We want to offer a five-axis handling robot arm to small and mid-sized press shops. It takes blanks off a stack and lays them in the press. The parts only tip in the arm's own plane and turn about the tool flange, so five axes are enough. Plan on 300 a year at a middle price: these shops compare offers closely, and their own fitters look after the machine.

It has to carry 15 kg, gripper included, at 1,500 mm from the swing axis to the wrist pitch axis, with the load's centre up to 100 mm beyond the flange. I want at least 130°/s at swing, shoulder and elbow, 200°/s at the two wrist axes, and 150° of swing each way. Keep it under 170 kg. The feet must stand on a 400 mm square plinth; plugs and lifting gear may overhang. Customers move it with a fork truck whose forks are 100 by 40 mm and open to 550 mm across. Grippers bolt on to ISO 9409-1-63-4-M6. Our cabinet runs 220 V servo motors up to 2 kW each, its cables end in two size 10B rectangular connectors, and air comes at 6 bar in a 6 mm tube.

Press shops have oil mist and metal dust, and loose cables get torn off there. The gripper must keep hold when power or air fails. The arm must remember its position through six months switched off. If the controls fail at full speed, the swing, shoulder and elbow must still be stopped, and only cheap parts that a fitter can change may be spoiled. ISO 10218-1 applies to arm and cabinet together.

The designer's answer:

**What the load asks of each joint**

1. **The worst pose is full stretch, level.** The flange axis is 100 mm ahead of the pitch axis and the flange face 127 mm below it. With its centre 100 mm further out, the load is √(100² + 227²) = 248 mm from the pitch axis and 1,578 mm from the shoulder. I estimate 21 kg for the lower arm, 16 kg for the forearm and 8 kg for the wrist.

| Axis | Weight torque, N m | Rated / peak, N m | Speed, °/s |
|---|---|---|---|
| Swing | none | 490 / 1,225 | 160 |
| Shoulder | about 540 | 615 / 1,850 | 148 |
| Elbow | about 225 | 305 / 920 | 148 |
| Pitch | about 45 | 63 / 137 | 225 |
| Flange | none, load on its axis | 23.8 / 56 | 360 |

The shoulder sets the largest motor: 2 kW at 3,000 rpm gives 6.37 N m, and 6.37 × 121 × 0.8 = 617 N m, taken as 615. With about 83 kg m² at full stretch, (1,850 − 540)/83 = 16 rad/s², so it reaches full speed in 0.16 s.

**Links that fold side by side**

2. **Two equal links.** The shoulder stands 170 mm ahead of the swing axis, and two links of 665 mm make up 1,500 mm. The lower arm lies to one side, so the forearm can fold beside it, to 25° between the two, and the flange axis stays in the swing axis' plane. A forked lower arm would hold the elbow from both sides, but would take the place of the coaxial elbow motor.

3. **Motors sit on their joints.** An elbow motor down at the shoulder would need a belt along the arm. At the elbow, its 3.6 kg costs the shoulder only 3.6 × 9.81 × 0.665 = 23 N m. The forearm's tip is 42 mm thick, too thin for a motor inside, so the pitch motor rides on the wrist bracket.

**A swing axis with a hole through it**

4. **The cables go up the middle.** A coaxial swing motor would block them and force an outside loop. The motor therefore stands off centre. Its 27-tooth pinion drives a 93-tooth gear on a hollow 32.54:1 reducer, 112:1 in all. A sleeve with a 43 mm bore carries the leads through the grease room.

5. **Reducers.** Swing, shoulder and elbow have cycloidal units with their own angular contact bearings. The pitch has a housed strain wave unit. The flange has a strain wave cup set and a separate crossed roller bearing.

6. **Joints hold by friction.** Twelve M10 screws on a 104 mm circle hold the lower arm to the shoulder reducer: 12 × 40 kN × 0.1 × 52 mm = 2.5 kN m, against 1.85 at peak. The hardest blow on the shoulder's stops brings about 3, so a friction shim lies between the two: with 0.3 in place of 0.1, the screws hold 7.5 kN m. At the elbow, twelve M8 on 84 mm give 12 × 25 × 0.1 × 42 = 1.26 kN m against 0.92 from the drive. The folding stop's bumper can press with 22 kN at 107 mm, or 2.35 kN m; how much of that reaches the screws has to be worked out, and if it is more than they hold, they need a friction shim too.

**Stopping a runaway**

7. **Shoulder: tubes that fold.** A full-speed run carries ½ × 83 × 2.58² = 276 J. Weight and a drive that still pushes at rated torque bring it to about 470 J. A spring buffer would throw much of that back into the reducer, so a small bumper ends slow overruns and an 18 by 15 mm steel tube folds in fast ones. It yields at 78 mm² × 235 MPa = 18.3 kN, above the drive's peak of 1,850/0.12 = 15.4 kN. At full stretch the weight adds up to 540/0.12 = 4.5 kN, so a push at peak torque there can mark the tube. I rate it at 500 J over 17 mm.

8. **Swing: a finger that bends.** At peak torque the finger sees 1,225/0.131 = 9.4 kN. At its root that makes 9.4 kN × 32 mm/(38 × 14²/6 mm³) = 240 MPa, so S355 springs back. A full-speed run, some 400 J, bends it at about 27 kN, or up to 34 if the steel is strong, and the block is changed. A drive that pushes on at peak torque takes 9.4 of the 27 kN, so the finger must give 400/(27 − 9.4) = 23 mm instead of 15; whether it still catches the lug there has to be worked out.

9. **Elbow: two bumpers.** Folding meets a hard one, 25 by 15 mm, because the valve box leaves little way. Opening meets a softer one, 20 mm high.

**Castings for 300 a year**

10. **Sand castings for the five large pieces.** Die-casting tools are too dear at this volume. Weldments would need jigs, stress relief and the same machining. The castings have mostly 1.5° of draft and 3 mm of stock on cut faces.
    - Base: grey iron, stiff and cheap where mass does no harm.
    - Turret: ductile iron, because it carries the shoulder's stops.
    - Lower arm, forearm and wrist bracket: A356-T6. Iron of the same shape would weigh 2.7 times as much, and the shoulder has only 75 N m to spare.

11. **Reducer and motor share a set-up.** At shoulder and elbow the motor's seat runs through from the reducer's side, so both are cut from one side and stay in line.

**Leads, air and memory**

12. **Harness.** It is clamped under the base's deck and again on the turret, with 0.5 m between. A swing of 170° makes 340° per metre, and the leads are made for 360. Conduits cross shoulder, elbow and wrist in loops of 345, 420 and 560 mm, fast at both ends.

13. **Grip and position.** A detented 5/2 valve stays where its last pulse left it, and a non-return valve traps the pressure. A 2,400 mAh cell feeds the encoders' counters: 2,400/0.25 mA = 9,600 h. It is changed from outside.

**Making**

- Castings: cast, heat treated where aluminium, milled, drilled in jigs, painted.
- Fork brackets, plates, sheet covers and valve box: laser-cut, folded where needed, tumbled if coated. Bends need radii, and folded corners need reliefs.
- Gear and pinion: 16MnCr5, hobbed and case hardened, bores ground.
- Flange housing, cable sleeve, swing ring, wrist cover, spacers, crush tubes and tool flange: turned, then drilled or milled where needed.
- Stop block and stop lug: milled from bar.
- Bought: motors with brakes and encoders, reducers, bearings, seals, gaskets cut to drawing, friction shim, bumpers, valve, the gripper's non-return valve, connectors, clamps, glands and conduit.

**Assembly and service**

1. Set the base on an open stand; fit sleeve, stop block and fork brackets.
2. Build the turret with its crush tubes, swing reducer, ring and stop lug. Lower it over the sleeve and screw it down from below.
3. Fit the swing motor.
4. Screw both reducers to the lower arm, the shoulder's with its friction shim on clean, dry faces, hang it on the turret, and fit the shoulder motor.
5. Add the forearm and elbow motor, then the finished wrist.
6. Lay in the tested harness. Conduits, clamps and glands all open, so its plugs stay on.
7. Fit the valve box, the covers and the connector plate with their gaskets, and the cell. Grease, and set the zeros with a 6 mm key in paired keyways at shoulder, elbow and pitch.

**Check against the brief**

- 15 kg at 1,500 mm: torque met by calculation, with about 12% in hand at the shoulder for a load at rest; the motors' heat over a press cycle, with its accelerations, is still to be worked out, and the reducers' bearings are still to be checked for the tilting load.
- Speeds: met, 148°/s at the slowest main axis and 225°/s at the slower wrist axis.
- Swing: met, 170° each way.
- Mass: about 150 kg by estimate; to be weighed.
- Plinth: met, 364 by 294 mm over the feet and the rear housing, which also stands on it.
- Fork truck: met for size, windows 119 by 58 mm and 431 mm between centres. Balance with the arm folded is to be tested.
- Tool flange: met, with the standard's holes, dowel, recess and 80 mm rim. A 75 mm rim would clear the heads of the housing's screws, but a gripper that centres on the rim would have 2.5 mm of play all round. Sixteen notches let the screws past the 80 mm rim, and leave more than half of it to centre on.
- Cabinet and air: met; two 10B connectors, 6 mm union, no motor above 2 kW.
- Cables: not met yet, and to be tested. Conduit covers the arm's joints, but the wrist loop stands out to the far side and can be caught, as can the bare leads at all five motors and the gripper's own hoses. The motors' leads need bolted guards, whose fixings and room beside the folded arm have to be worked out, and the loop and hoses a sprung guide, whose clearance at the wrist has to be worked out too.
- Grip: valve and trapped air provide it; leakage is to be tested with the gripper. A torn hose would still drop the blank, so each arm comes with a pilot-operated non-return valve, which the fitter screws into the gripper's cylinder; the customer names the port's size with the order. This valve isn't in the model yet.
- Memory: met by calculation, 13 months.
- Runaway: not met at the shoulder; swing and elbow to be worked out with the drive pushing on, and to be tested. The shoulder tube has only about 30 J in hand with the drive at rated torque; a drive that pushed at peak torque to the end would use it up: 470 + (1,850 − 615) × 17/120 = 645 J. The hardest blow may leave a slight set in the notches beside the stops. At the shoulder reducer's screws I estimate 3 kN m, against the 7.5 that they hold with the friction shim. Look at the notches and check the zero when changing a tube. A longer tube must fold about three times as far at the same force, as weight and drive add another 20 J with each mm: 3 × 500 = 1,500 J against 645 + 34 × 20 = 1,325. Those 34 mm are 16° at the shoulder, but full reach takes 90 of the 100° forward, so the front tube's seat must move back; its room there, and whether so long a tube folds straight, are still to be checked. The notches need thicker roots, to be worked out with the seats.
- Oil mist and dust: not met at the valve box and the cable sleeve; the rest is to be tested. The gear rooms are sealed, and hatch covers and connector plate lie on 1 mm gaskets, as mist would creep in between bare metal faces. The valve box's cover only laps over its plate, with no rim to press a gasket, and its folded corners are open. It needs a rim and closed corners, whose shape round the fittings has to be worked out. The cable sleeve is open at the top, where a 40 mm bush surrounds a 28 mm bundle, so mist and dust can fall into the base and onto the battery board. It needs a split cover that turns with the turret and closes round the leads, whose room beside the clamps has to be worked out.
- ISO 10218-1: every motor has a brake; to be assessed with the cabinet. The wrist axes are limited by the controller alone.
- Upkeep: the shops' fitters reach the cell, stop block, crush tubes and grease plugs from outside; greasing intervals and the steps for changing a motor are still to be set out.
- Price: not costed; to be worked out for 300 a year before release.

**To do next**

1. Work out, draw and test the shoulder's longer tubes and thicker notches, the cables' guards and guide, the sealed valve box and the cable sleeve's cover. The model that follows has none of these yet, and release waits for them.
2. Add the gripper's non-return valve to the model, and test the grip with gripper and valve, and the gaskets, also before release.
3. By then, settle the swing's and elbow's stops, the elbow's screws, the motors' heat, the reducers' bearings, the steps and intervals of upkeep, and the price too.

design.py (build123d, millimetres) builds the pieces and their assembly, and ends with product, the parts list, where each made piece names the folder of its shop programs. Its other words: bodies: what moves as one, the first standing still; joins: how the copies of a body hold; joints: a tree, each at 0 in the pose drawn; couples: gears, screws, belts and cables; cables: drawn only; order: each copy with the way it comes from, and how far; show: about six seconds of the product at work; stands: false if it is held, hung or bolted down; mounted: what a wall, door or bench holds; yearly: how many are made in a year; spec: the ratings, loads, sizes and flows of such a product; drives: what moves each axis; tools: tool points with their payload; unit: two parts of one bought reducer or screw. Part 1 of 5:

FILE: design.py
"""Five-axis handling arm, 15 kg at 1,500 mm: swing, shoulder, elbow, wrist pitch and flange."""
import math
from collections import namedtuple
from functools import cache

from build123d import *


# ---------------------------------------------------------------- axes and pose
J2_X, J2_Z = 170, 420  # shoulder axis, ahead of the swing axis and above the floor
ARM_L, FORE_L = 665, 665  # shoulder to elbow, elbow to wrist pitch
J5_X, TOOL_Z = 100, -127  # flange axis ahead of the pitch axis, flange face below it
LEAN, RISE = 14, 9.5
SWING_RANGE, SHOULDER_FORWARD, SHOULDER_BACK, PITCH_RANGE, FLANGE_RANGE = 170, 100, 60, 100, 360
ELBOW_OPEN, ELBOW_FOLD = 90, 65  # from square to the lower arm
OVERRUN = 3  # the shoulder and the opening elbow are on their bumpers about so many degrees past the controller's limits; the wrist has these limits alone

# ---------------------------------------------------------------- shop sizes
STOCK, DRAFT, LEAD_IN = 3, 1.5, 0.5  # machining stock on castings, their draft, chamfer at seats
EDGE_BREAK = 0.3  # open cut edges are broken so much on the machines, and laser-cut pieces are tumbled before their coat
PLAY, WIDE_PLAY, LOOSE = 0.03, 0.04, 0.1  # comes off each pilot and shaft in its seat (H7 on h7): to 100 across, and above; and off what needs no centring
KEYWAY_W, KEYWAY_H, KEYWAY_R = 6, 3, 2.5  # zero keyways: at an axis' zero a 6 mm key slides into the pair on both its links
CORD, GROOVE_W, GROOVE_H = 2, 3, 1.5  # O-rings and their grooves
GASKET_T = 1  # flat gaskets under the hatch covers and the connector plate
DRILL_POINT = 140
PITCH = {3: 0.5, 4: 0.7, 5: 0.8, 6: 1, 8: 1.25, 10: 1.5}
CLEAR = {3: 3.4, 4: 4.5, 5: 5.5, 6: 6.6, 8: 9, 10: 11}
SINK = {4: 8, 6: 11, 8: 14, 10: 17}
CAP_HEAD = {3: (5.5, 2.5), 4: (7, 3), 5: (8.5, 4), 6: (10, 5), 8: (13, 6), 10: (16, 8)}  # ISO 4762: head, key
BUTTON_HEAD = {3: (5.7, 1.65, 2), 4: (7.6, 2.2, 2.5), 5: (9.5, 2.75, 3)}  # ISO 7380: head, height, key
M6_WASHER = (12, 6.4, 1.6)  # ISO 7089: outside, bore, thickness
PLUG_RING_OD, PLUG_RING_BORE, PLUG_RING_T = 16, 12.2, 1.5  # a DIN 7603 ring seals each M12 grease plug under its collar
EAST, WEST, FAR, NEAR, UP, DOWN = (1, 0, 0), (-1, 0, 0), (0, 1, 0), (0, -1, 0), (0, 0, 1), (0, 0, -1)
ON = (Align.CENTER, Align.CENTER, Align.MIN)
UNDER = (Align.CENTER, Align.CENTER, Align.MAX)

# ---------------------------------------------------------------- bought drives
# Servo motors: face on z = 0, shaft up; the power and encoder sockets look toward +x (place, thread, plug's diameter, reach).
Motor = namedtuple("Motor", "frame flange body cap_d cap pilot spigot pcd screw shaft length key key_h end_screw seal sockets")
MOTOR_130 = Motor(130, 12, 150, 84, 42, 110, 5, 145, 8, 22, 55, 6, 2.5, 6, 40, ((105, 23, 28, 107), (162, 17, 20, 85)))
MOTOR_80 = Motor(80, 8, 132, 66, 20, 70, 3, 90, 5, 19, 35, 6, 2.5, 5, 35, ((97, 12, 15, 58), (142, 10, 13, 52)))
MOTOR_60L = Motor(60, 7, 106, 58, 18, 50, 3, 70, 5, 14, 30, 5, 2, 5, 30, ((77, 12, 15, 45), (115, 10, 13, 43)))
MOTOR_60S = Motor(60, 7, 64, 58, 18, 50, 3, 70, 5, 14, 30, 5, 2, 5, 30, ((44, 12, 15, 45), (73, 10, 13, 43)))
SHAFT_COLLAR, COLLAR_STEP = 2, 2  # the shaft's shoulder stands this far out of the pilot, and this high round the shaft
MOTOR_SEAL_H = 7  # each motor has an oil seal in its pilot, whose lip runs on that shoulder and looks into the grease
STATOR_SHARE = 0.8  # of the body's length; the brake takes the rest

# Two-stage cycloidal reducers: flange seat on z = 0, output up. The balls of their two angular contact bearings run in the carrier at "rows".
# At shoulder and elbow the case is tapped, and the output's screws go through the carrier from behind and bear at "head".
Cycloid = namedtuple("Cycloid", "od flange pilot back body front carrier face pcd count screw out_pcd out_count out_screw head bore seat_ring face_ring ratio ball rows")
SWING_GEAR = Cycloid(222, 24, 182, 7, 182, 61, 176, 71, 204, 8, 10, 130, 9, 10, None, 54, 186, 106, 32.54, 9, (3, 47))
SHOULDER_GEAR = Cycloid(189, 24, 154, 24, 160, 45, 140, 50, 174, 16, 8, 104, 12, 10, -13, 38, 157, 126, 121, 6, (-16, 35))
ELBOW_GEAR = Cycloid(159, 20, 128, 13, 128, 50, 112, 59, 145, 16, 6, 84, 12, 8, 4, 33, 131, 101, 121, 4.5, (-6, 42))
SWING_THREAD = 21  # depth of the swing carrier's tapped holes
SHIM_OD, SHIM_BORE, SHIM_T = 122, 60, 0.1  # friction shim between the shoulder's carrier and the lower arm, inside the O-ring
# Input gears of shoulder and elbow: hub diameter and length, toothed end's diameter and length.
SHOULDER_INPUT, ELBOW_INPUT = (36, 50, 26, 22), (31, 32, 22, 18)

# Strain wave unit, size 25, with crossed roller bearing; the motor's shaft carries its wave generator: flange seat on z = 0, output up.
UNIT_OD, UNIT_FLANGE, UNIT_PCD, UNIT_BODY, UNIT_BACK, UNIT_FRONT = 115, 9, 102, 90, 27.5, 17.5
UNIT_OUT_D, UNIT_FACE, UNIT_OUT_PCD, UNIT_SCREWS = 76, 21, 57, 12
UNIT_CUP_D, UNIT_RING, PITCH_RATIO = 62, 91, 80  # its flexspline, and the O-ring under its flange
# Strain wave cup set, size 20: circular spline's seat on z = 0, cup below.
SPLINE_OD, SPLINE_H, SPLINE_PCD, SPLINE_SCREWS, CUP_D, CUP_DEPTH = 70, 7.5, 62, 12, 50.4, 21.3
CUP_BOSS, CUP_BOSS_H, CUP_BORE, CUP_PCD, CUP_SCREWS, CUP_SCREW, WAVE_HUB, WAVE_TOP, FLANGE_RATIO = 32, 3, 16, 24, 8, 5, 24, 12.2, 50
ROLLER_BORE, ROLLER_OD, ROLLER_H, ROLLER_RACE, ROLLER_IN_PCD, ROLLER_OUT_PCD = 35, 95, 15, 66, 45, 83  # crossed roller bearing of the flange
ROLLER_SCREWS, ROLLER_OUT_SCREWS = 8, 16  # in its inner and in its outer ring
# The two bearings of the centre gear, 6812
THIN_SECTION_BEARING_D = 60  # bore
THIN_SECTION_BEARING_OD = 78  # outer diameter
THIN_SECTION_BEARING_B = 10  # width
THIN_SECTION_BEARING_PITCH = 69.0  # balls' circle
THIN_SECTION_BEARING_BALL = 4.5  # ball diameter, about
THIN_SECTION_BEARING_N = 28  # balls, about
THIN_SECTION_BEARING_LIP = 71.7  # outer ring's inner diameter at the top; wider where angular contact leaves the shoulder off
# A wave washer on the upper bearing's sliding outer ring takes up the stack: 120 N at its working height, and 1.8 mm of float before it lies flat
WAVE_WASHER_OD, WAVE_WASHER_ID, WAVE_WASHER_T, WAVE_WASHER_WAVES = 77.4, 71, 0.7, 4
WAVE_WASHER_HIGH, WAVE_WASHER_FREE = 2.5, 5.3
SLEEVE_SEAL, FLANGE_SEAL = (50, 72, 8), (35, 52, 5)  # lip seals
# Plastic bushes guard the cables at both ends of the swing's sleeve and on their way into the box.
Bush = namedtuple("Bush", "bore od seat flange flange_t")
SLEEVE_BUSH, BOX_BUSH = Bush(40, 44, 28, 52, 2), Bush(25, 28, 15, 35, 1.5)

# ---------------------------------------------------------------- base
BASE_X, BASE_TOP, BASE_WALL, DECK_Z = 12, 143, 9, 116  # middle of the feet and top; wall and underside of the deck
FOOT_X, FOOT_Y, FOOT_H, FOOT_R, FOOT_IN_X, FOOT_IN_Y, SILL_X = 168, 147, 26, 30, 106, 75, 156
CONE = [(22, 166, 121), (42, 153, 120.4), (78, 137, 119.4), (110, 126.5, 118.5), (BASE_TOP, 118, 117.5)]  # z, reach to the front, radius of the rear half
ANCHOR_X, ANCHOR_Y, ANCHOR_D, ANCHOR_FACE, DOWEL_X, DOWEL_Y, DOWEL_D = 134, 120, 18, 32, 150, 92, 12
REAR_X, REAR_Y = -184, 79  # connector housing: face, half width
PANEL_W, PANEL_H, PANEL_T, PANEL_R, PANEL_Z, PORT_W, PORT_H = 150, 124, 4, 5, 73, 128, 98  # connector plate and its opening
CARRIER_Z, CARRIER_TURN = 140, 30  # seat of the swing reducer; its carrier is turned so that the grease way passes between two screws
FORK_X, FORK_Y, FORK_TIP, FORK_H, FORK_T, FORK_BEND, FORK_LEG = 99, 123, 291, 102, 10, 12, 66
FORK_R, FORK_HOLE_X, FORK_HOLE_Z = 24, 50, (17, 42)
FORK_WINDOW, FORK_WINDOW_R = (156, 275, 24, 82), 7  # from, to, bottom, top; it keeps one thickness from the bend
BLOCK_X, BLOCK_L, BLOCK_W, BLOCK_TOP, BLOCK_EAR, BLOCK_SILL, BLOCK_R = -176, 24, 84, 178, 18, 175, 3.5  # swing stop
BLOCK_Z, BLOCK_HEAD_Z = 137, 168  # it is keyed in a pocket of the base with this floor; its screws bear here
BLOCK_PLAY = 0.3  # in that pocket, each way across: less than its screws have, so that the pocket's walls take the blow
# Its finger springs back from the drive's peak torque. A run at full speed and load, 400 J, bends it 30 degrees at 27 kN, and the block is changed.
FINGER_W, FINGER_ROOT, FINGER_NECK, FINGER_TIP, FINGER_TAPER, FINGER_Z, FINGER_SLOT = 14, -163, -142, -121, 8, 146, 9
PAD_X, PAD_Z, PAD_D, PAD_H, PAD_STEM = -131, 165, 18, 5, (4, 3)  # its two bumpers, which the lug meets squarely at 171.5 degrees
ZERO_X, ZERO_Z, ZERO_W, ZERO_H, PLATE_T, PLATE_R = 117, 133, 30, 15, 1.5, 2  # zero plate
TYPE_X, TYPE_Z, TYPE_W, TYPE_H = -146, 48, 26, 32  # type plate
GREASE_Z, GREASE_Y, GREASE_IN, GREASE_CAP = 129, 116.5, 46, (24, 1.2)  # grease port of the swing reducer, and its cap: diameter, height
GREASE_WELL, GREASE_WELL_H, GREASE_CAP_SEAT, GREASE_CAP_GRIP = 20, 9, 5, 0.25  # the plug lies under the cap, whose skirt is so much wider than the well
SOCKET_W, SOCKET_L, SOCKET_H, SOCKET_HOLES, SOCKET_CUT, SOCKET_BACK = 43, 93, 26, (83, 32), (65, 35), 10  # size 10B bulkheads
SOCKET_LEVERS, SOCKET_Y, SIGNAL_Z, POWER_Z = 57, 12, 42.5, 103.5  # their width over the locking levers, and their places
AIR_IN, EARTH_AT, CELL_AT = (-50, 108), (-50, 82), (-50, 48)  # y, z on the connector plate
CELL_D, CELL_L, CELL_HOLDER_L, CELL_CAP = 14.3, 50.3, 62, (20, 6, 16, 6)  # AA cell; its holder; the holder's cap: diameter, height, thread, length
BATTERY_BOARD, BATTERY_AT, BATTERY_HOLES = (44, 20), (SOCKET_Y, PANEL_Z), [(-18, 0), (18, 0)]
CELL_HEADER, ENCODER_HEADER = (-10.5, 4), (8, 4)  # the first pins of its two headers
HEADER_PITCH = {"XH": 2.5, "PH": 2}  # the boards' headers are JST XH; the cell's alone is PH, so that its lead and the encoders' can't be swapped
BASE_EARTH = (-88, 12)  # earth screw under the deck
BOARD_T, STANDOFF_D, STANDOFF_H = 1.6, 4.2, 10
HARNESS, HARNESS_AT, HARNESS_BOSS = 28, (88, 0, 88), 26  # the harness is gripped on a boss under the deck, before it twists: its diameter, the seat, the boss's diameter

# ---------------------------------------------------------------- swing
RING_D, RING_Z, DISC_Z = 232, 148, 211  # dark ring, its underside, underside of the turret
RING_HEAD_Z = 158  # the ring's screws bear here
SLEEVE_D, SLEEVE_BORE, SLEEVE_END, SLEEVE_TOP = 50, 43, 49, 280  # cable sleeve
MODULE, PINION_TEETH, GEAR_TEETH, BACKLASH = 1.5, 27, 93, 0.1
SWING_MOTOR_Y, SWING_MOTOR_Z = MODULE * (PINION_TEETH + GEAR_TEETH) / 2, 290
GEAR_Z, GEAR_H, GEAR_BORE, GEAR_PCD, GEAR_SCREWS = 234, 14, 68, 86, 6
PINION_Z, PINION_H, PINION_HUB = 233, 16, 34
BEARING_Z, LOW_BEARING_Z, SEAL_GAP = 254, 191, 3  # the centre gear's bearings in the turret and in the carrier; the sleeve's seal stands this far above the first
LUG_X, LUG_L, LUG_W, LUG_Z, LUG_R = 116.5, 23.5, 18, (154, 246), 4  # stop lug: back, depth, width, ends, edges
# Two tenons take its blow, one in a pocket of the ring and one in a slot of the turret; they bear the 34 kN at which the stop's finger bends
RING_POCKET_X, RING_POCKET_Z, TURRET_SLOT_X, TENON_GAP = 98, (160, 185), 99, 0.2
LUG_SCREWS, LUG_HEAD_Y = [(107, 172), (113, 229)], 30  # a screw from the far side keeps each tenon in: x, z; the heads' seat
INDEX_W, INDEX_H = 1.5, 4  # notch in the ring's lower edge, which the zero plate is read by

# ---------------------------------------------------------------- turret
DISC_R, DISC_TOP, FLOOR_R, FLOOR_Z, LOBE_R = 121, 247, 107, 283, 82
WALL_Y, WEB_Y, BACK_Y, DRUM_Y = -75, -55, -39, 5  # near face, pocket floor, back of the web, far face
DRUM_R, DRUM_FAR_R, RIM_W, DRUM_BOSS_R = 122, 107, 11, 104
WALL_REAR, WALL_CHIN = [(-92, 250), (-72, 298), (-40, 354), (5, 417)], [(222, 300), (160, 268), (85, 248)]
WALL_REAR_FAR, WALL_CHIN_FAR = [(-100, 250), (-72, 298), (-34, 354), (16, 417)], [(222, 302), (165, 263), (105, 243)]
WINDOW_X, WINDOW_TOP = (-4, 74), 366
SHOULDER_SEAT_Y, REAR_BOSS = -55, (-3, 402, 16)  # reducer's flange; sling boss: x, z, radius
STOP_R, STOP_Y, STOP_SPAN = (107, 132), -99, (36, 32)  # cast stops of the shoulder: radii, face, angles from the front and the rear tube's cap to their ends
STOP_SEAT_Y, STOP_SEAT_R, STOP_FOOT_R = -76, 4, (115, STOP_R[1])  # root of the milled seat on each, the radius there, and how far out their feet reach
# On each seat stands a crush tube, whose cap the arm's bumper meets. It springs back from the drive's peak torque; a run at full speed and load folds it.
# It is rated 500 J over 17 mm, and is changed with its cap, its screw and the bumper
CRUSH_D, CRUSH_BORE, CRUSH_L, CRUSH_FLOOR, CRUSH_SCREW = 18, 15, 31, 5, 5
CRUSH_CAP_T, CRUSH_SPIGOT, CRUSH_PRESS, CRUSH_KEY_HOLE = 3, 4, 0.06, 5  # the cap's head, its spigot's length and interference, and the hole for the screw's key
CRUSH_SQUARE = 5  # the arm's sector lies square to the tube so far behind the cap's face
SILL, SILL_Z, SILL_R = (-8, 78, -66, 30), 289, 40  # raised pad at the foot of the window: x from, to, y from, to; top; rim round the sleeve
CONDUIT_GRIP, CONDUIT_TURN, LEAD_GRIP = (24, -31), -62, (56, 1)  # on it, the clamps of the conduit and of the main motors' leads
CHIN_BLEND = [(250, 120, 92), (266, 113.5, 150), (282.8, 105.5, 186)]  # the chin runs into the disc: z, the disc's radius, the chin's x
STRUT_X, STRUT_Y = (108, 134), -70  # strut under the drum
ROOF_Z, HUB_R, LOBE_ROOM_R, WELL_R, WELL_Y = 268, 50, 62, (65, 97), -17  # gear room's roof and hub; hollow of the lobe; well behind the drum

# ---------------------------------------------------------------- lower arm: x from the shoulder axis to the elbow
# x, outer face y, inner face y, half width at the crease, half width, depth of the flute
ARM_ROWS = [(0, -160, -100, 87, 93, 0), (50, -175, -102, 83, 90, 0), (106, -189, -113, 66, 79, 0), (170, -201, -128, 50, 66, 1),
            (250, -212, -128, 38, 49, 4), (330, -217, -128, 32, 38, 4), (410, -218, -136, 32, 40, 4), (475, -217, -137, 34, 46, 3),
            (535, -213, -136, 40, 53, 0), (595, -205, -131, 53, 64, 0), (ARM_L, -189, -120, 66, 72, 0)]
ARM_END_Y, ARM_WALL = (-133, -161), 7  # outer face at the two tips; wall
SHOULDER_SKIRT = [(104, -78), (104, -84), (96, -102), (88, -124)]  # radius, y
ELBOW_SKIRT = [(82, -102), (82, -106), (74, -117), (68, -134)]
Cup = namedtuple("Cup", "x floor floor_r mouth shift long wide ribs boss boss_y")
SHOULDER_CUP = Cup(0, -132, 76, -205, 18, 102, 84, (60, 180, 300), 17, -139)
ELBOW_CUP = Cup(ARM_L, -156, 57, -222, -27, 95, 62, (0, 120, 240), 13, -163)
RIB_T, GREASE_POCKET = 8, (56, 8)  # ribs; cast pocket behind each reducer's planets: diameter, depth
CLAMP_AT, CLAMP_BOSS = ((58, -150, 15), (622, -165, -20)), (28, 26)  # conduit clamps: x, y and slope of their cast seats, which send each loop out over the bowl's rim
PAD_AT, PAD_L, PAD_W, PAD_HOLES = ((150, -205), (516, -220)), 22, 48, 33  # accessory pads
SECTOR_FRONT, SECTOR_R, SECTOR_Y, BUFFER_R, BUFFER_Y = 44, 132, -98, 120, -89  # stop sector at the shoulder: its front end's angle, radius, face, bumpers' circle and plane
SECTOR_REAR = 24  # its rear end's angle
KNOB_X, KNOB_W, KNOB_BACK, KNOB_Y = (541, 577), 37, 4, -102  # elbow stop: from and to, front, rear face, top
ARM_EARTH = (ARM_L - 17, ELBOW_CUP.boss_y, -20)  # earth screw in the elbow's bowl, beside the conduit
BUFFER_D, BUFFER_H = 15, 8
# Folding, the elbow's lug meets a hard bumper squarely, which ends a run at full speed and load in a third of its height, before the box could touch.
ELBOW_BUFFER_D, ELBOW_BUFFER_H, ELBOW_BUFFER_Y, FOLD_R = 25, 15, -116, 107
FOLD_SQUARE, STOP_GAP = ELBOW_FOLD + 1.3, 13.4  # lug and knob lie parallel at this fold, so far apart
# Opening, it meets a taller bumper at 91 degrees, which takes the 48 J of a run at full speed and load in half its height, at about 14 kN.
OPEN_BUFFER_D, OPEN_BUFFER_H, OPEN_BUFFER_Y, OPEN_R, OPEN_GAP = 25, 20, -115, 101, 16.5  # the gap is that at which lug and knob lie parallel

# ---------------------------------------------------------------- forearm: x from the elbow axis to the wrist
FORE_ROWS = [(0, -88, -16, 82), (60, -88, -14, 75), (115, -88, -13, 66), (175, -88, -13, 57), (245, -88, -15, 50), (335, -89, -25, 44),
             (435, -90, -39, 42), (525, -91, -49, 44), (595, -91, -51, 48), (FORE_L, -91, -52, 51)]  # x, near y, far y, half height
FORE_WALL, FORE_EDGE, FORE_ROOM = 6, 11, (96, 596)  # wall and hollow
ELBOW_R, ELBOW_Y, ELBOW_SEAT_Y, ELBOW_MOTOR_Y, ELBOW_WELL = 86, (-100, -12), -73, -32, 118  # seats and well
TIP_R, TIP_Y, TIP_WEB_Y, CAP_SEAT, CAP_D, CAP_T = (49, 61), (-92, -50), -72, 80, 96, 2.5
GLANDS = ((137, -50, 67, 32), (563, -70, 53, 25))  # x, y, seat z, thread
EYE_BOSS, TIP_MARK = (60, -50, 86, 38), (668, -62, 66, 16)  # x, y, top, diameter
FORE_LUG, SIDE_PAD = (96, 118, -4, 44, -128), (228, 264, -6, 28, -92)  # stop lug and pad: x from, to, z from, to, face
FORE_LUG_ROOT = (72, 110, -4, 44, -99)  # the lug's root runs into the hub
# The lug that ends the opening stands on a buttress across the hub, which runs out both ways along the rim and toward the far face
REAR_LUG = [(70, 0), (113, 0), (105, 22), (52, 53), (46, 30)]  # along and behind its face
REAR_BUTTRESS = [(58, -72), (113, -24), (113, 0), (105, 22), (52, 53), (30, 56), (46, 30)]
REAR_LUG_BACK, REAR_LUG_BLEND = [(102, FORE_LUG[4]), (117, -105), (117, -66), (ELBOW_R - 2, -30)], 3  # its back, across the hub: radius, y; radius at its root
ELBOW_VENT = (0, -54.5, ELBOW_R)  # grease outlet of the elbow's gear room
HATCHES, HATCH_L, HATCH_H, LID_L, LID_H, LID_T, LID_R = ((175, ELBOW_Y[1]), (450, -32)), 96, 44, 124, 72, 2.5, 8  # far side: x, face y
LID_HOLES = [(x, z) for x in (-55, 0, 55) for z in (-29, 29)]
# The elbow motor's leads pass its cover in divisible glands, whose holes let the angled plugs through sideways (18.6 and 15.9 across)
Gland = namedtuple("Gland", "x thread bore across height")
LID_GLANDS = MOTOR_GLAND, ENCODER_GLAND = Gland(-17, 20, 6.5, 24, 23), Gland(17, 16, 4, 19, 20)
GLAND_THREAD_L, GLAND_NUT_H = 8, 3
BOX_X, BOX_Y, BOX_Z, BOX_L, BOX_H, BOX_D, BOX_T = 422, -93, -4, 240, 142, 64, 2  # the sheet is stiff enough for the tumbler
TRAY_T, TRAY_WALL, TRAY_SCREW, BOX_LIP = 3, 60, 54, 15  # the box plate's top and rear walls carry all fittings; the box is a cover that laps over them
TRAY_HOLES, BOX_WAY = [(x, z) for x in (-90, 90) for z in (-18, 26)], (20, 4)  # screws and cable way, about the box's middle
BOX_TOP_SCREWS, BOX_REAR_SCREWS = (-90, 20), (-20, 40)
OUTLETS, OUTLET_H, SILENCER_AT = ((-23, 30), (-45, 30)), 28, (-50, 27)
TOOL_SOCKET, TOOL_SOCKET_PITCH, TOOL_SOCKET_T = (82, 29), (42, 28), 3
VALVE_AT, VALVE_HOLES = (-24, -42), (-16, 16)
TOOL_BOARD, TOOL_BOARD_AT, TOOL_BOARD_HOLES = (62, 36), (78, -45), [(x, y) for x in (-27, 27) for y in (-14, 14)]
BASE_HEADER, SOCKET_HEADER, COIL_HEADERS = (-19.5, 11), (8, 11), ((-19.5, -11), (-8, -11))  # the first pins of its headers

# ---------------------------------------------------------------- wrist: origin on the pitch axis
WRIST_R, CHEEK_Y, PITCH_SEAT_Y, PITCH_MOTOR_Y = 63, (-48, -38), -39, 8  # seats
BARREL = [(WRIST_R, -22), (51, -22), (50, -5), (43, -4), (42, PITCH_MOTOR_Y + STOCK)]  # radius, y
GUSSET = [(72, 17), (104, -5), (135, -22)]
SHELF_Z, FLANGE_MOTOR_Z, SHELF_R, GUSSET_END, GUSSET_BLEND = (-62, -43), -41, 63, 141, 4
WRIST_CLAMP, WRIST_CLAMP_SLOPE, EAR_R = (35, -18, 59), 54, 11
HOUSING_D, HOUSING_END, SPLINE_Z, ROLLER_TOP = 113, -99, -68, -97
HOUSING_PILOT, HOUSING_TOP = 100, -58.5  # the housing's spigot centres the flange's gear on its motor
TOOL_D, TOOL_PCD, TOOL_RECESS, TOOL_RECESS_H, TOOL_BACK = 80, 63, 40, 6, -117  # rim, holes, dowel and recess are those of ISO 9409-1-63-4-M6; the back turns 1 mm clear of the housing's screws

# ---------------------------------------------------------------- conduits and their clamps
CONDUIT, WRIST_CONDUIT, CLAMP_H, CLAMP_L, CLAMP_WALL = 25, 21, 22, 32, 4.5
WRIST_GLAND_H, ELBOW_GLAND_H = 35, 21
# Each clamp is put on straight and held by two screws side by side under the conduit, which also fix its direction; its lid snaps on over them
CLAMP_FOOT, CLAMP_FLOOR, CLAMP_SCREW, CLAMP_PITCH = (24, 22), 4, 4, 12
CATCH_W, CATCH_T, CATCH_L, CATCH_BARB = 12, 1.4, 6, 0.4  # the lid's two catches: width, thickness, length to the barb, barb


# ================================================================ helpers
Bore = namedtuple("Bore", "kind spots way d depth thread pitch", defaults=(0, 0))


def drilled(d, depth, spots, way):
    return Bore("drill", spots, way, d, depth)


def sunk(d, depth, spots, way):
    return Bore("flat", spots, way, d, depth)


def reamed(d, depth, spots, way):
    return Bore("ream", spots, way, d, depth)


def tapped(d, thread, spots, way, pitch=None, depth=None):
    pitch = pitch or PITCH[d]
    return Bore("tap", spots, way, d, depth or thread + 2 * pitch + 0.5, thread, pitch)


def slip(d):
    """The radius of a pilot that slips into a seat of this diameter."""
    return (d - (PLAY if d <= 100 else WIDE_PLAY)) / 2


def tap_drill(bore):
    return round(bore.d - bore.pitch + 0.01, 1)


def point_length(d):
    return d / 2 / math.tan(math.radians(DRILL_POINT / 2))


def turned(outline, at=(0, 0, 0), way=UP):
    """The solid that an outline of (radius, height) sweeps about the line from at along way."""
    face = Face(Wire.make_polygon([(r, 0, h) for r, h in outline]))
    return Solid.revolve(face, 360, Axis.Z).moved(Plane(origin=at, z_dir=way).location)


def cutters(bores, above=STOCK + 1):
    """What the drills, taps and reamers take away."""
    out = []
    for b in bores:
        core = tap_drill(b) if b.kind == "tap" else b.d
        outline = [(0, -above), (b.d / 2, -above)]
        if b.kind == "tap":
            outline += [(b.d / 2, b.thread), (core / 2, b.thread)]
        outline += [(core / 2, b.depth), (0, b.depth + (0 if b.kind == "flat" else point_length(core)))]
        out += [turned(outline, spot, b.way) for spot in b.spots]
    return out


Seat = namedtuple("Seat", "at way steps")  # a stepped bore from the face at "at": (diameter, depth, fits)


def seat_cutter(seat, above=STOCK + 1):
    outline, level = [(0, -above)], 0
    for k, (d, depth, fits) in enumerate(seat.steps):
        r, lead = d / 2, LEAD_IN * fits
        outline += [(r + lead, -above)] * (k == 0) + [(r + lead, level)] * (k > 0 or lead > 0) + [(r, level + lead)] * (lead > 0) + [(r, depth)]
        level = depth
    return turned(outline + [(0, level)], seat.at, seat.way)


Flat = namedtuple("Flat", "at way length width radius depth floor_r", defaults=(9, 3 * STOCK, 0))  # a milled face; its length lies along x, or along y on faces across x


def flat_plane(flat):
    return Plane(origin=flat.at, x_dir=FAR if flat.way[0] else EAST, z_dir=-Vector(flat.way))


def flat_cutter(flat):
    if flat.width is None:
        disc = Solid.make_cylinder(flat.length / 2, flat.depth, flat_plane(flat))
        return disc.fillet(flat.floor_r, disc.faces().sort_by_distance(flat.at)[0].edges()) if flat.floor_r else disc
    sheet = Face.make_rect(flat.length, flat.width)
    return Solid.extrude(flat_plane(flat) * (sheet.fillet_2d(flat.radius, sheet.vertices()) if flat.radius else sheet), -Vector(flat.way) * flat.depth)


def zero_keyway(at, way, length, upright=False):
    """A keyway in the face at "at", along x or upright."""
    return Flat(tuple(Vector(at) + Vector(way) * KEYWAY_H), way, *(length, KEYWAY_W)[::-1 if upright else 1], KEYWAY_R)


def polar(r, angle, centre=(0, 0)):
    return centre[0] + r * math.cos(math.radians(angle)), centre[1] + r * math.sin(math.radians(angle))


def skew(along, aside, angle, centre=(0, 0)):
    """The place so far along a ray, and so far to its right."""
    return polar(aside, angle - 90, polar(along, angle, centre))


def circle_of(pcd, count, start=0, centre=(0, 0)):
    return [polar(pcd / 2, start + 360 * k / count, centre) for k in range(count)]


def at_z(z, points):
    return [(x, y, z) for x, y in points]


def at_y(y, points):
    return [(x, y, z) for x, z in points]


def at_x(x, points):
    return [(x, y, z) for y, z in points]


def side_plane(y):
    """Sketch plane across y, drawn in x and z, looking toward the near side."""
    return Plane.XZ.offset(-y)


def facing(at, way, x_dir=None):
    """The place of a piece whose z looks along way."""
    return Plane(origin=at, x_dir=x_dir or (FAR if abs(way[0]) > 0.5 else EAST), z_dir=way).location


def each(frame, spots, way=UP):
    return [frame * facing(spot, way) for spot in spots]


def spot(frame, *point):
    return [round(v, 3) for v in (frame * Pos(*point)).position]


def heading(frame, way):
    return [round(v, 5) for v in ((frame * Pos(*way)).position - frame.position).normalized()]


CLAMP_HOLES = [(0, s * CLAMP_PITCH / 2) for s in (-1, 1)]


def clamp_bores(*seats):
    """The tapped holes under clamps whose seats look the same way."""
    return tapped(CLAMP_SCREW, 10, [tuple(spot(seat, x, y, 0)) for seat in seats for x, y in CLAMP_HOLES], tuple(heading(seats[0], DOWN)))


def lug_screw_bores(x, z):
    """The way of a screw into one of the stop lug's tenons, from the far side: its counterbore and its hole."""
    start = math.ceil(math.sqrt((DISC_R + 1) ** 2 - (x - SINK[6] / 2) ** 2))
    return sunk(SINK[6], start - LUG_HEAD_Y, [(x, start, z)], NEAR), drilled(CLEAR[6], LUG_HEAD_Y - LUG_W / 2 + 1, [(x, LUG_HEAD_Y, z)], NEAR)


def case_holes(gear, centre=(0, 0)):
    return circle_of(gear.pcd, gear.count, 180 / gear.count, centre)


def carrier_holes(gear, centre=(0, 0)):
    return circle_of(gear.out_pcd, gear.out_count, 180 / gear.out_count, centre)


def motor_holes(motor, centre=(0, 0)):
    return circle_of(motor.pcd, 4, 45, centre)


def even(rows, count):
    """Rows at even steps, on curves that pass through the given ones and never overshoot them."""
    steps = [math.hypot(b[0] - a[0], max(abs(v - u) for u, v in zip(a[1:], b[1:]))) for a, b in zip(rows, rows[1:])]
    rates = [[(v - u) / h for u, v in zip(a, b)] for a, b, h in zip(rows, rows[1:], steps)]
    slopes = [rates[0], *([2 * p * q / (p + q) if p * q > 0 else 0 for p, q in zip(a, b)] for a, b in zip(rates, rates[1:])), rates[-1]]
    out = []
    for i in range(count):
        s, k = i * sum(steps) / (count - 1), 0
        while k < len(steps) - 1 and s > steps[k]:
            s, k = s - steps[k], k + 1
        t, h = s / steps[k], steps[k]
        out.append([(1 + 2 * t) * (1 - t) ** 2 * a + t * (1 - t) ** 2 * h * p + t * t * (3 - 2 * t) * b + t * t * (t - 1) * h * q
                    for a, b, p, q in zip(rows[k], rows[k + 1], slopes[k], slopes[k + 1])])
    return out


def row_at(rows, x):
    fine = even(rows, 200)
    a, b = next((a, b) for a, b in zip(fine, fine[1:]) if b[0] >= x - 1e-6)
    return [u + (v - u) * (x - a[0]) / (b[0] - a[0]) for u, v in zip(a, b)]


def sector(r0, r1, a0, a1, centre=(0, 0)):
    with BuildSketch() as sketch:
        with BuildLine():
            inner, outer = CenterArc(centre, r0, a0, a1 - a0), CenterArc(centre, r1, a0, a1 - a0)
            Line(inner @ 0, outer @ 0)
            Line(inner @ 1, outer @ 1)
        make_face()
    return sketch.sketch


def machined(casting, flats, seats, bores):
    """A casting with its faces, seats and holes cut."""
    with BuildPart() as piece:
        add(casting)
        for flat in flats.values():
            add(flat_cutter(flat), mode=Mode.SUBTRACT)
        for seat in seats.values():
            add(seat_cutter(seat), mode=Mode.SUBTRACT)
        for bore in bores.values():
            add(cutters([bore]), mode=Mode.SUBTRACT)
    return piece.part


# ================================================================ base
ANCHORS = [(BASE_X + sx * ANCHOR_X, sy * ANCHOR_Y) for sx in (1, -1) for sy in (-1, 1)]
DOWELS = [(BASE_X + DOWEL_X, s * DOWEL_Y) for s in (-1, 1)]
PANEL_HOLES = [(sy * (PANEL_W / 2 - 6), PANEL_Z + sz * (PANEL_H / 2 - 6)) for sy in (-1, 1) for sz in (-1, 0, 1)]
FORK_HOLES = [(BASE_X + sx * FORK_HOLE_X, z) for sx in (1, -1) for z in FORK_HOLE_Z]
BLOCK_HOLES = [(BLOCK_X + BLOCK_L / 2, s * (BLOCK_W - BLOCK_EAR) / 2) for s in (-1, 1)]
ZERO_HOLES = [(s * (ZERO_W / 2 - 5), 0) for s in (-1, 1)]
TYPE_HOLES = [(s * (TYPE_W / 2 - 4.5), -s * (TYPE_H / 2 - 4.5)) for s in (-1, 1)]
CARRIER_HOLES = circle_of(SWING_GEAR.out_pcd, SWING_GEAR.out_count, CARRIER_TURN - 180 / SWING_GEAR.out_count)
HEAD_Z = DECK_Z + 2  # the carrier's screws bear here
HARNESS_CLAMP = facing(HARNESS_AT, DOWN, FAR)
BASE_FLATS = {"underside": Flat((BASE_X - 18, 0, 0), UP, 400, 320),
              "stop block": Flat((BLOCK_X + BLOCK_L / 2, 0, BLOCK_Z), DOWN, BLOCK_L, BLOCK_W, BLOCK_R),
              "connector plate": Flat((REAR_X, 0, BASE_TOP / 2), EAST, 2 * REAR_Y + 20, BASE_TOP + 30),
              "zero plate": Flat((ZERO_X, 0, ZERO_Z + 6), WEST, 90, ZERO_H + 14, 0),
              "type plate": Flat((TYPE_X, -REAR_Y, TYPE_Z + 5), FAR, TYPE_W + 24, TYPE_H + 20),
              "grease plug": Flat((0, -GREASE_Y, GREASE_Z), FAR, GREASE_CAP[0] + 1, None),
              **{f"{end} {side} fork bracket": Flat((BASE_X + sx * (FORK_HOLE_X + 6), sy * FORK_Y, 24), (0, -sy, 0), 62, 76) for end, sx in (("front", 1), ("rear", -1)) for side, sy in (("far", 1), ("near", -1))}}
BASE_SEATS = {"swing reducer": Seat((0, 0, BASE_TOP), DOWN, [(SWING_GEAR.carrier, BASE_TOP - CARRIER_Z, 1), (SLEEVE_END, BASE_TOP - DECK_Z + 1, 1)])}
BASE_BORES = {"anchor washers": sunk(ANCHOR_FACE, 2, at_z(FOOT_H, ANCHORS), DOWN), "anchors": sunk(ANCHOR_D, FOOT_H + 0.5, at_z(FOOT_H, ANCHORS), DOWN),
              "dowels": reamed(DOWEL_D, FOOT_H + 2, at_z(0, DOWELS), UP),
              "carrier screws": drilled(CLEAR[SWING_GEAR.out_screw], CARRIER_Z - DECK_Z + 1, at_z(CARRIER_Z, CARRIER_HOLES), DOWN),
              "carrier screw heads": sunk(20, HEAD_Z - DECK_Z, at_z(DECK_Z, CARRIER_HOLES), UP), "harness clamp": clamp_bores(HARNESS_CLAMP),
              "earth seat": sunk(26, HEAD_Z - DECK_Z, at_z(DECK_Z, [BASE_EARTH]), UP), "earth screw": tapped(4, 11, at_z(HEAD_Z, [BASE_EARTH]), UP),
              "stop block": tapped(8, 18, at_z(BLOCK_Z, BLOCK_HOLES), DOWN),
              "grease way": drilled(6, CARRIER_Z - GREASE_Z, [(0, -GREASE_IN, CARRIER_Z)], DOWN),
              "grease well": sunk(GREASE_WELL, GREASE_WELL_H, [(0, -GREASE_Y, GREASE_Z)], FAR), "grease plug": tapped(12, 14.5, [(0, GREASE_WELL_H - GREASE_Y, GREASE_Z)], FAR, 1.5),
              "grease inlet": drilled(10, GREASE_Y - GREASE_IN + 2, [(0, -GREASE_Y, GREASE_Z)], FAR),
              "near fork brackets": tapped(10, 18, at_y(-FORK_Y, FORK_HOLES), FAR), "far fork brackets": tapped(10, 18, at_y(FORK_Y, FORK_HOLES), NEAR),
              "connector plate": tapped(4, 9, at_x(REAR_X, PANEL_HOLES), EAST),
              "zero plate": tapped(3, 6, [(ZERO_X, y, ZERO_Z + z) for y, z in ZERO_HOLES], WEST),
              "type plate": tapped(3, 6, [(TYPE_X + x, -REAR_Y, TYPE_Z + z) for x, z in TYPE_HOLES], FAR)}


def cone_section(z, front, half, wall=0):
    """Across the base: a half circle behind the axis, a half ellipse ahead of it."""
    with BuildSketch(Plane.XY.offset(z)) as sketch:
        with BuildLine():
            CenterArc((0, 0), half - wall, 90, 180)
            EllipticalCenterArc((0, 0), front - wall, half - wall, -90, arc_size=180)
        make_face()
    return sketch.sketch


@cache
def base_body():
    with BuildPart() as feet:
        with BuildSketch(Plane.XY.offset(-STOCK)) as plan:
            with Locations((BASE_X, 0)):
                Rectangle(2 * SILL_X, 2 * FORK_Y - 1)
                with GridLocations(FOOT_X + FOOT_IN_X, FOOT_Y + FOOT_IN_Y, 2, 2):
                    Rectangle(FOOT_X - FOOT_IN_X, FOOT_Y - FOOT_IN_Y)
            fillet([v for v in plan.vertices() if abs(v.X - BASE_X) > FOOT_X - 1 and abs(v.Y) > FOOT_Y - 1], FOOT_R)
            fillet([v for v in plan.vertices() if abs(abs(v.X - BASE_X) - FOOT_IN_X) < 0.1], 11)
            fillet([v for v in plan.vertices() if abs(abs(v.Y) - FOOT_IN_Y) < 0.1], 5)
        extrude(amount=FOOT_H + STOCK, taper=DRAFT)
        fillet(feet.faces().sort_by(Axis.Z)[-1].edges(), 2)
    with BuildPart() as housing:
        with BuildSketch(Plane.XY.offset(-STOCK)):
            with Locations((REAR_X - 2 * STOCK, 0)):
                RectangleRounded(140, 2 * REAR_Y + 2, 10, align=(Align.MIN, Align.CENTER))
        extrude(amount=BASE_TOP + STOCK - 0.5, taper=1.2)
        fillet(housing.faces().sort_by(Axis.Z)[-1].edges(), 3)
    with BuildPart() as base:
        loft([cone_section(*row) for row in CONE])
        fillet(base.faces().sort_by(Axis.Z)[-1].edges(), 4)
        add([feet.part, housing.part])
        with BuildSketch(Plane.XY.offset(-STOCK)):  # pads of the fork brackets
            with Locations((BASE_X, 0)):
                with GridLocations(2 * FORK_HOLE_X + 12, 2 * FORK_Y - 34, 2, 2):
                    RectangleRounded(42, 34 + 2 * STOCK + 2, 5)
        extrude(amount=FORK_HOLE_Z[1] + 14 + STOCK, taper=DRAFT)
        with BuildSketch(Plane.XY.offset(-STOCK)):  # pad of the type plate
            with Locations((TYPE_X, -REAR_Y + 1)):
                RectangleRounded(TYPE_W + 12, 12, 3)
        extrude(amount=TYPE_Z + TYPE_H / 2 + 4 + STOCK, taper=DRAFT)
    return base.part


@cache
def base_room():
    """The hollow under the deck and in the connector housing."""
    with BuildPart() as room:
        loft([cone_section(*row, BASE_WALL + 1) for row in [(-STOCK - 1, *CONE[1][1:]), *CONE[1:3], (DECK_Z, 124, 118)]], ruled=True)
        fillet(room.faces().sort_by(Axis.Z)[-1].edges(), 6)
        with BuildSketch(Plane.XY.offset(-STOCK - 1)):
            with Locations((REAR_X + 14, 0)):
                RectangleRounded(100, 2 * (REAR_Y - BASE_WALL), 10, align=(Align.MIN, Align.CENTER))
        extrude(amount=DECK_Z + STOCK - 1, taper=1.2)
        with BuildSketch(Plane.YZ.offset(REAR_X - 3 * STOCK)):
            with Locations((0, PANEL_Z)):
                RectangleRounded(PORT_W, PORT_H, 8)
        extrude(amount=60)
        with Locations((0, 0, DECK_Z - 1)):
            Cylinder(SLEEVE_END / 2 - STOCK, 40, align=ON)
        with Locations(HARNESS_AT):  # boss of the harness clamp
            Cone(HARNESS_BOSS / 2, HARNESS_BOSS / 2 + 1, DECK_Z + 1 - HARNESS_AT[2], align=ON, mode=Mode.SUBTRACT)
    return room.part


@cache
def make_base():
    return machined(base_body() - base_room(), BASE_FLATS, BASE_SEATS, BASE_BORES)


# ================================================================ turret
J2 = (J2_X, J2_Z)
SWING_MOTOR = (0, SWING_MOTOR_Y)
BUFFER_ANGLE = math.degrees(math.atan(BUFFER_H / BUFFER_R))
FRONT_STOP = 90 - SHOULDER_FORWARD - OVERRUN - SECTOR_FRONT - BUFFER_ANGLE
REAR_STOP = 90 + SHOULDER_BACK + OVERRUN + SECTOR_REAR + BUFFER_ANGLE
STOP_RAYS = [(angle + s * math.degrees(math.atan(CRUSH_SQUARE / BUFFER_R)), s) for angle, s in ((FRONT_STOP, -1), (REAR_STOP, 1))]  # the tubes lie square to these; the way of the blow
STOP_SEATS = [facing(*at_y(BUFFER_Y, [skew(BUFFER_R, s * (CRUSH_SQUARE - CRUSH_L - CRUSH_CAP_T), ray, J2)]), *at_y(0, [polar(1, ray - s * 90)]), FAR) for ray, s in STOP_RAYS]
STOP_SEAT_W = STOP_R[1] - STOP_R[0] + 3 * STOCK
PINION_ROOM, PINION_FLOOR, SLEEVE_WAY = 52, 221, 60
SEAL_TOP = BEARING_Z + THIN_SECTION_BEARING_B + SEAL_GAP + SLEEVE_SEAL[2]
SWING_VENTS, SHOULDER_VENT = [(-72, 12), (-62, -24)], (J2_X, J2_Z + 76)  # grease outlet and level hole; grease outlet

SHOULDER_HEAD_Y = WELL_Y - 2  # the case's screws bear here
CONDUIT_CLAMP, LEAD_CLAMP = Pos(*CONDUIT_GRIP, SILL_Z) * Rot(0, 0, CONDUIT_TURN), Pos(*LEAD_GRIP, SILL_Z)
TURRET_SLOT_L, TURRET_SLOT_Z = LUG_X + LUG_L + LUG_R - TURRET_SLOT_X, LUG_Z[1] + TENON_GAP
TURRET_FLATS = {"underside": Flat((0, 26, DISC_Z), UP, 270, 320), "swing motor": Flat((*SWING_MOTOR, SWING_MOTOR_Z), DOWN, 2 * LOBE_R + 2, None),
                "shoulder motor": Flat((J2_X, DRUM_Y, J2_Z), NEAR, 182, None),
                "stop lug": Flat((TURRET_SLOT_X + TURRET_SLOT_L / 2, 0, TURRET_SLOT_Z), UP, TURRET_SLOT_L, LUG_W, LUG_R, TURRET_SLOT_Z - DISC_Z + 1),
                "shoulder zero": zero_keyway((J2_X, WALL_Y, J2_Z + DRUM_R - 8), FAR, 28, True)}
TURRET_SEATS = {"swing reducer": Seat((0, 0, DISC_Z), UP, [(SWING_GEAR.pilot, SWING_GEAR.back + 1, 1)]),
                "bearing and seal": Seat((0, 0, BEARING_Z - 2), UP, [(2 * HUB_R + 8, 0, 0), (THIN_SECTION_BEARING_OD, THIN_SECTION_BEARING_B + WAVE_WASHER_HIGH + 2, 1),
                                                                      (SLEEVE_SEAL[1], SEAL_TOP - BEARING_Z + 2, 1)]),
                "swing motor": Seat((*SWING_MOTOR, SWING_MOTOR_Z), DOWN, [(MOTOR_130.pilot, MOTOR_130.spigot + 1, 1)]),
                "shoulder reducer": Seat((J2_X, WALL_Y, J2_Z), FAR, [(SHOULDER_GEAR.od + 2, SHOULDER_SEAT_Y - WALL_Y, 0), (SHOULDER_GEAR.pilot, SHOULDER_SEAT_Y - WALL_Y + SHOULDER_GEAR.back + 2, 1),
                                                                     (MOTOR_130.pilot, DRUM_Y - WALL_Y + STOCK + 1, 0)]),  # the motor's seat runs through, to be cut with the reducer's
                "shoulder motor": Seat((J2_X, DRUM_Y, J2_Z), NEAR, [(MOTOR_130.pilot, 1, 1)])}
TURRET_BORES = {"swing reducer": tapped(SWING_GEAR.screw, 20, at_z(DISC_Z, case_holes(SWING_GEAR)), UP),
                "swing motor": tapped(MOTOR_130.screw, 15, at_z(SWING_MOTOR_Z, motor_holes(MOTOR_130, SWING_MOTOR)), DOWN, depth=17.2),
                "case screw heads": sunk(15, WELL_Y - SHOULDER_HEAD_Y, at_y(WELL_Y, case_holes(SHOULDER_GEAR, J2)), NEAR),
                "case screws": drilled(CLEAR[SHOULDER_GEAR.screw], SHOULDER_HEAD_Y - SHOULDER_SEAT_Y + 1, at_y(SHOULDER_HEAD_Y, case_holes(SHOULDER_GEAR, J2)), NEAR),
                "shoulder motor": tapped(MOTOR_130.screw, 16, at_y(DRUM_Y, motor_holes(MOTOR_130, J2)), NEAR),
                **dict(zip(("lug screw head", "lug screw"), lug_screw_bores(*LUG_SCREWS[1]))), "clamps": clamp_bores(CONDUIT_CLAMP, LEAD_CLAMP),
                "shoulder plug": tapped(12, 14.5, at_y(DRUM_Y, [SHOULDER_VENT]), NEAR, 1.5, 18), "shoulder grease way": drilled(6, 35, at_y(DRUM_Y, [SHOULDER_VENT]), NEAR),
                "swing plugs": tapped(10, 18, at_z(FLOOR_Z, SWING_VENTS), DOWN, 1),
                **{f"{name} crush tube": tapped(CRUSH_SCREW, 13, [tuple(spot(seat, 0, 0, 0))], tuple(heading(seat, DOWN))) for name, seat in zip(("front", "rear"), STOP_SEATS)}}


def wall_section(y, r, rear, chin, inset=0):
    """Outline of the shoulder wall: up the sloping rear edge, over the drum and down the chin."""
    with BuildSketch(side_plane(y)) as sketch:
        with BuildLine():
            drum = CenterArc(J2, r - inset, 136, -166)
            rear = Spline([(x + 1.2 * inset, z) for x, z in rear] + [drum @ 0], tangents=[(0.36, 0.93), drum % 0])
            chin = Spline([drum @ 1] + [(x - 0.5 * inset, z + inset) for x, z in chin], tangents=[drum % 1, (-0.98, -0.2)])
            Line(chin @ 1, rear @ 0)
        make_face()
    return sketch.sketch


def shoulder_wall():
    with BuildPart() as wall:
        loft([wall_section(WALL_Y, DRUM_R, WALL_REAR, WALL_CHIN), wall_section(DRUM_Y, DRUM_FAR_R, WALL_REAR_FAR, WALL_CHIN_FAR)], ruled=True)
        fillet([e for face in wall.faces().filter_by(Axis.Y) for e in face.edges() if e.geom_type != GeomType.LINE], 4)
        with BuildSketch(side_plane(WALL_Y)):  # the near face is hollowed between rim and boss
            add(side_plane(WALL_Y).to_local_coords(wall_section(WALL_Y, DRUM_R, WALL_REAR, WALL_CHIN, RIM_W)))
            with Locations((0, FLOOR_Z + 0.5)):
                Rectangle(700, 200, align=(Align.CENTER, Align.MAX), mode=Mode.SUBTRACT)
            with Locations(J2):
                Circle(DRUM_BOSS_R, mode=Mode.SUBTRACT)
            Polygon((90, 560), (J2_X, J2_Z), polar(200, FRONT_STOP - STOP_SPAN[0] / 2, J2), (400, 560), align=None, mode=Mode.SUBTRACT)
        extrude(amount=WALL_Y - WEB_Y, mode=Mode.SUBTRACT)
        with BuildSketch(side_plane(BACK_Y)):  # room behind the web for the cables and the swing motor
            Polygon((-150, FLOOR_Z + 0.5), (STRUT_X[0] + 4, FLOOR_Z + 0.5), (STRUT_X[1] - 8, FLOOR_Z - 14), (J2_X + 12, FLOOR_Z + 2), (J2_X + 40, J2_Z - 100), J2, (0, 560), (-150, 560), align=None)
            with Locations(J2):
                Circle(DRUM_FAR_R + 2, mode=Mode.SUBTRACT)
            Polygon((WINDOW_X[1] + 4, 420), (J2_X, J2_Z), (J2_X, 570), (WINDOW_X[1] + 4, 570), align=None, mode=Mode.SUBTRACT)
        extrude(amount=-60, mode=Mode.SUBTRACT)
        with BuildSketch(side_plane(WALL_Y - 1)) as window:
            Polygon((WINDOW_X[0], FLOOR_Z + 1), (WINDOW_X[1], FLOOR_Z + 1), (WINDOW_X[1], WINDOW_TOP - 24), (48, WINDOW_TOP + 4), (24, WINDOW_TOP), (WINDOW_X[0], WINDOW_TOP - 42), align=None)
            fillet([v for v in window.vertices() if v.Y > FLOOR_Z + 10], 16)
        extrude(amount=-50, mode=Mode.SUBTRACT)
        with BuildSketch(side_plane(STRUT_Y)):
            Polygon((STRUT_X[0] + 10, FLOOR_Z - 2), (STRUT_X[1], FLOOR_Z - 2), (STRUT_X[1], FLOOR_Z + 44), (STRUT_X[0] - 8, FLOOR_Z + 64), align=None)
        extrude(amount=STRUT_Y - WEB_Y - 1)
        with BuildSketch(side_plane(DRUM_Y - 2)):  # face of the shoulder motor
            with Locations(J2):
                Circle(89)
        extrude(amount=-2 - STOCK)
        with BuildSketch(side_plane(WELL_Y)) as well:  # well of the case's screws, round the motor's bosses
            with Locations(J2):
                Circle(WELL_R[1])
                Circle(WELL_R[0], mode=Mode.SUBTRACT)
            with Locations(motor_holes(MOTOR_130, J2) + [SHOULDER_VENT]):
                Circle(11.5, mode=Mode.SUBTRACT)
            fillet([v for v in well.vertices() if abs(math.dist((v.X, v.Y), J2) - WELL_R[0]) < 0.1], 4)
        extrude(amount=-40, mode=Mode.SUBTRACT)
    return wall.part


def chin_section(z, r, x):
    """From the disc's near side straight to the chin."""
    chin = (x, WALL_Y + 2)
    tangent = math.degrees(math.atan2(chin[1], x) - math.acos(min(1, r / math.hypot(*chin))))
    return Wire.make_polygon(at_z(z, [polar(r - 1, tangent - 4), chin, (x, WALL_Y + 9), (30, WALL_Y + 9)]))


def shoulder_stop(seat, start, span, foot):
    """A cast stop, with stock on its crush tube's seat."""
    with BuildPart() as stop:
        extrude(side_plane(STOP_Y) * sector(*STOP_R, start, start + span, J2).face(), amount=WEB_Y + 1 - STOP_Y, dir=FAR)
        split(bisect_by=Plane(seat).offset(STOCK), keep=Keep.BOTTOM)
        # its foot runs on behind the tube, and ties it to the drum's boss
        extrude(side_plane(WALL_Y + 0.5) * sector(DRUM_BOSS_R - 3, foot, start, start + span, J2).face(), amount=WEB_Y + 0.5 - WALL_Y, dir=FAR)
    return stop.part


def stop_seat_cutter(seat):
    with BuildPart() as cutter:
        with Locations(seat * Pos(STOP_SEAT_Y - BUFFER_Y, 0, 0)):
            Box(STOP_SEAT_Y - STOP_Y + STOCK, STOP_SEAT_W, STOCK + STOP_SEAT_R, align=(Align.MAX, Align.CENTER, Align.MIN))
        fillet(cutter.edges().sort_by_distance(spot(seat, STOP_SEAT_Y - BUFFER_Y, 0, 0))[0], STOP_SEAT_R)
    return cutter.part


@cache
def turret_body():
    lean = math.tan(math.radians(DRAFT))
    with BuildPart() as turret:
        with BuildSketch(Plane.XZ) as disc:
            Polygon((0, DISC_Z - STOCK), (DISC_R + 1, DISC_Z - STOCK), (DISC_R, DISC_TOP), (FLOOR_R, FLOOR_Z), (0, FLOOR_Z), align=None)
            fillet(disc.vertices().sort_by_distance((FLOOR_R, FLOOR_Z, 0))[0], 4)
        revolve(axis=Axis.Z)
        with Locations((*SWING_MOTOR, DISC_Z - STOCK)):  # lobe under the swing motor
            height = SWING_MOTOR_Z - DISC_Z + 2 * STOCK
            Cone(LOBE_R, LOBE_R - height * lean, height, align=ON)
        add(shoulder_wall())
        add(turned([(0, WEB_Y - 7), (REAR_BOSS[2] - 1, WEB_Y - 7), (REAR_BOSS[2], BACK_Y + 1), (0, BACK_Y + 1)], (REAR_BOSS[0], 0, REAR_BOSS[1]), FAR))
        for stop in zip(STOP_SEATS, (FRONT_STOP - STOP_SPAN[0], REAR_STOP), STOP_SPAN, STOP_FOOT_R):
            add(shoulder_stop(*stop))
        add(Solid.make_loft([chin_section(*row) for row in CHIN_BLEND]))
        x0, x1, y0, y1 = SILL
        with BuildSketch(Plane.XY.offset(SILL_Z)):
            with Locations(((x0 + x1) / 2, (y0 + y1) / 2)):
                RectangleRounded(x1 - x0, y1 - y0, 6)
            with Locations((0, BACK_Y - 2)):
                RectangleRounded(2 * SILL_R, 2 * SILL_R, 6, align=(Align.CENTER, Align.MIN))
        extrude(amount=FLOOR_Z - SILL_Z - 1)
    return turret.part


@cache
def turret_rooms():
    """The cored gear rooms of the swing and the shoulder, and the hollow under the lobe."""
    r, low, hub = SWING_GEAR.pilot / 2 - STOCK, DISC_Z - 9, BEARING_Z - 2 - STOCK
    with BuildPart() as swing:
        add(turned([(0, low), (r, low), (r - 1, ROOF_Z - 5), (r - 6, ROOF_Z), (HUB_R + 5, ROOF_Z), (HUB_R + 1, ROOF_Z - 4), (HUB_R, hub), (SLEEVE_WAY / 2 + 1, hub),
                    (SLEEVE_WAY / 2, SWING_MOTOR_Z + 9), (0, SWING_MOTOR_Z + 9)]))
        with Locations((*SWING_MOTOR, PINION_FLOOR)):
            Cylinder(PINION_ROOM / 2, SWING_MOTOR_Z + 9 - PINION_FLOOR, align=ON)
    with BuildPart() as lobe:
        with BuildSketch(Plane.XY.offset(low)) as crescent:
            with Locations(SWING_MOTOR):
                Circle(LOBE_ROOM_R)
            Circle(DISC_R + 1, mode=Mode.SUBTRACT)
            fillet(crescent.vertices(), 5)
        extrude(amount=ROOF_Z - low)
    r, back, way = SHOULDER_GEAR.pilot / 2 - STOCK, SHOULDER_SEAT_Y + SHOULDER_GEAR.back + 4, MOTOR_130.pilot / 2 - STOCK
    shoulder = turned([(0, WALL_Y - 9), (r + 18, WALL_Y - 9), (r + 17, SHOULDER_SEAT_Y - STOCK), (r, SHOULDER_SEAT_Y - STOCK), (r - 1, back), (way + 4, back), (way, back + 4), (way, DRUM_Y + 9), (0, DRUM_Y + 9)], (J2_X, 0, J2_Z), FAR)
    return swing.part, lobe.part, shoulder


@cache
def make_turret():
    return machined(turret_body() - turret_rooms() - [stop_seat_cutter(seat) for seat in STOP_SEATS], TURRET_FLATS, TURRET_SEATS, TURRET_BORES)


# ================================================================ lower arm
SHOULDER_FACE_Y, ELBOW_FACE_Y = SHOULDER_SEAT_Y - SHOULDER_GEAR.face, ELBOW_SEAT_Y - ELBOW_GEAR.face
HUBS = {"shoulder": (SHOULDER_CUP, SHOULDER_GEAR, SHOULDER_FACE_Y), "elbow": (ELBOW_CUP, ELBOW_GEAR, ELBOW_FACE_Y)}
SECTOR_SPOTS = [(polar(BUFFER_R, s * angle), polar(1, s * (angle - 90))) for s, angle in ((1, SECTOR_REAR), (-1, SECTOR_FRONT))]  # place and the way into the lug
FOLD_ANGLE = 270 - FOLD_SQUARE
KNOB_SPOTS = [(skew(FOLD_R, STOP_GAP - FORE_LUG[2], FOLD_ANGLE, (ARM_L, 0)), ELBOW_BUFFER_Y, polar(1, FOLD_ANGLE - 90)),
              ((ARM_L - OPEN_R, KNOB_BACK), OPEN_BUFFER_Y, (0, -1))]  # folding and opening: place, y and the way into the knob
CLAMP_SEATS = [Pos(x, y, 0) * Rot(0, 0, slope) * facing((0, 0, 0), NEAR) for x, y, slope in CLAMP_AT]
ARM_FLATS = {"shoulder skirt": Flat((16, SHOULDER_SKIRT[0][1], 0), NEAR, 250, 230), "elbow skirt": Flat((ARM_L, ELBOW_SKIRT[0][1], 0), NEAR, 172, None),
             **{f"{name} plug": Flat((cup.x, cup.boss_y, 0), FAR, 2 * cup.boss + 4, None) for name, (cup, _, _) in HUBS.items()}, "earth seat": Flat(ARM_EARTH, FAR, 18, None),
             "shoulder zero": zero_keyway((BUFFER_R, SHOULDER_SKIRT[0][1], 0), NEAR, 36), "elbow zero": zero_keyway((ARM_L + ELBOW_SKIRT[0][0] - 8, ELBOW_SKIRT[0][1], 0), NEAR, 26)}
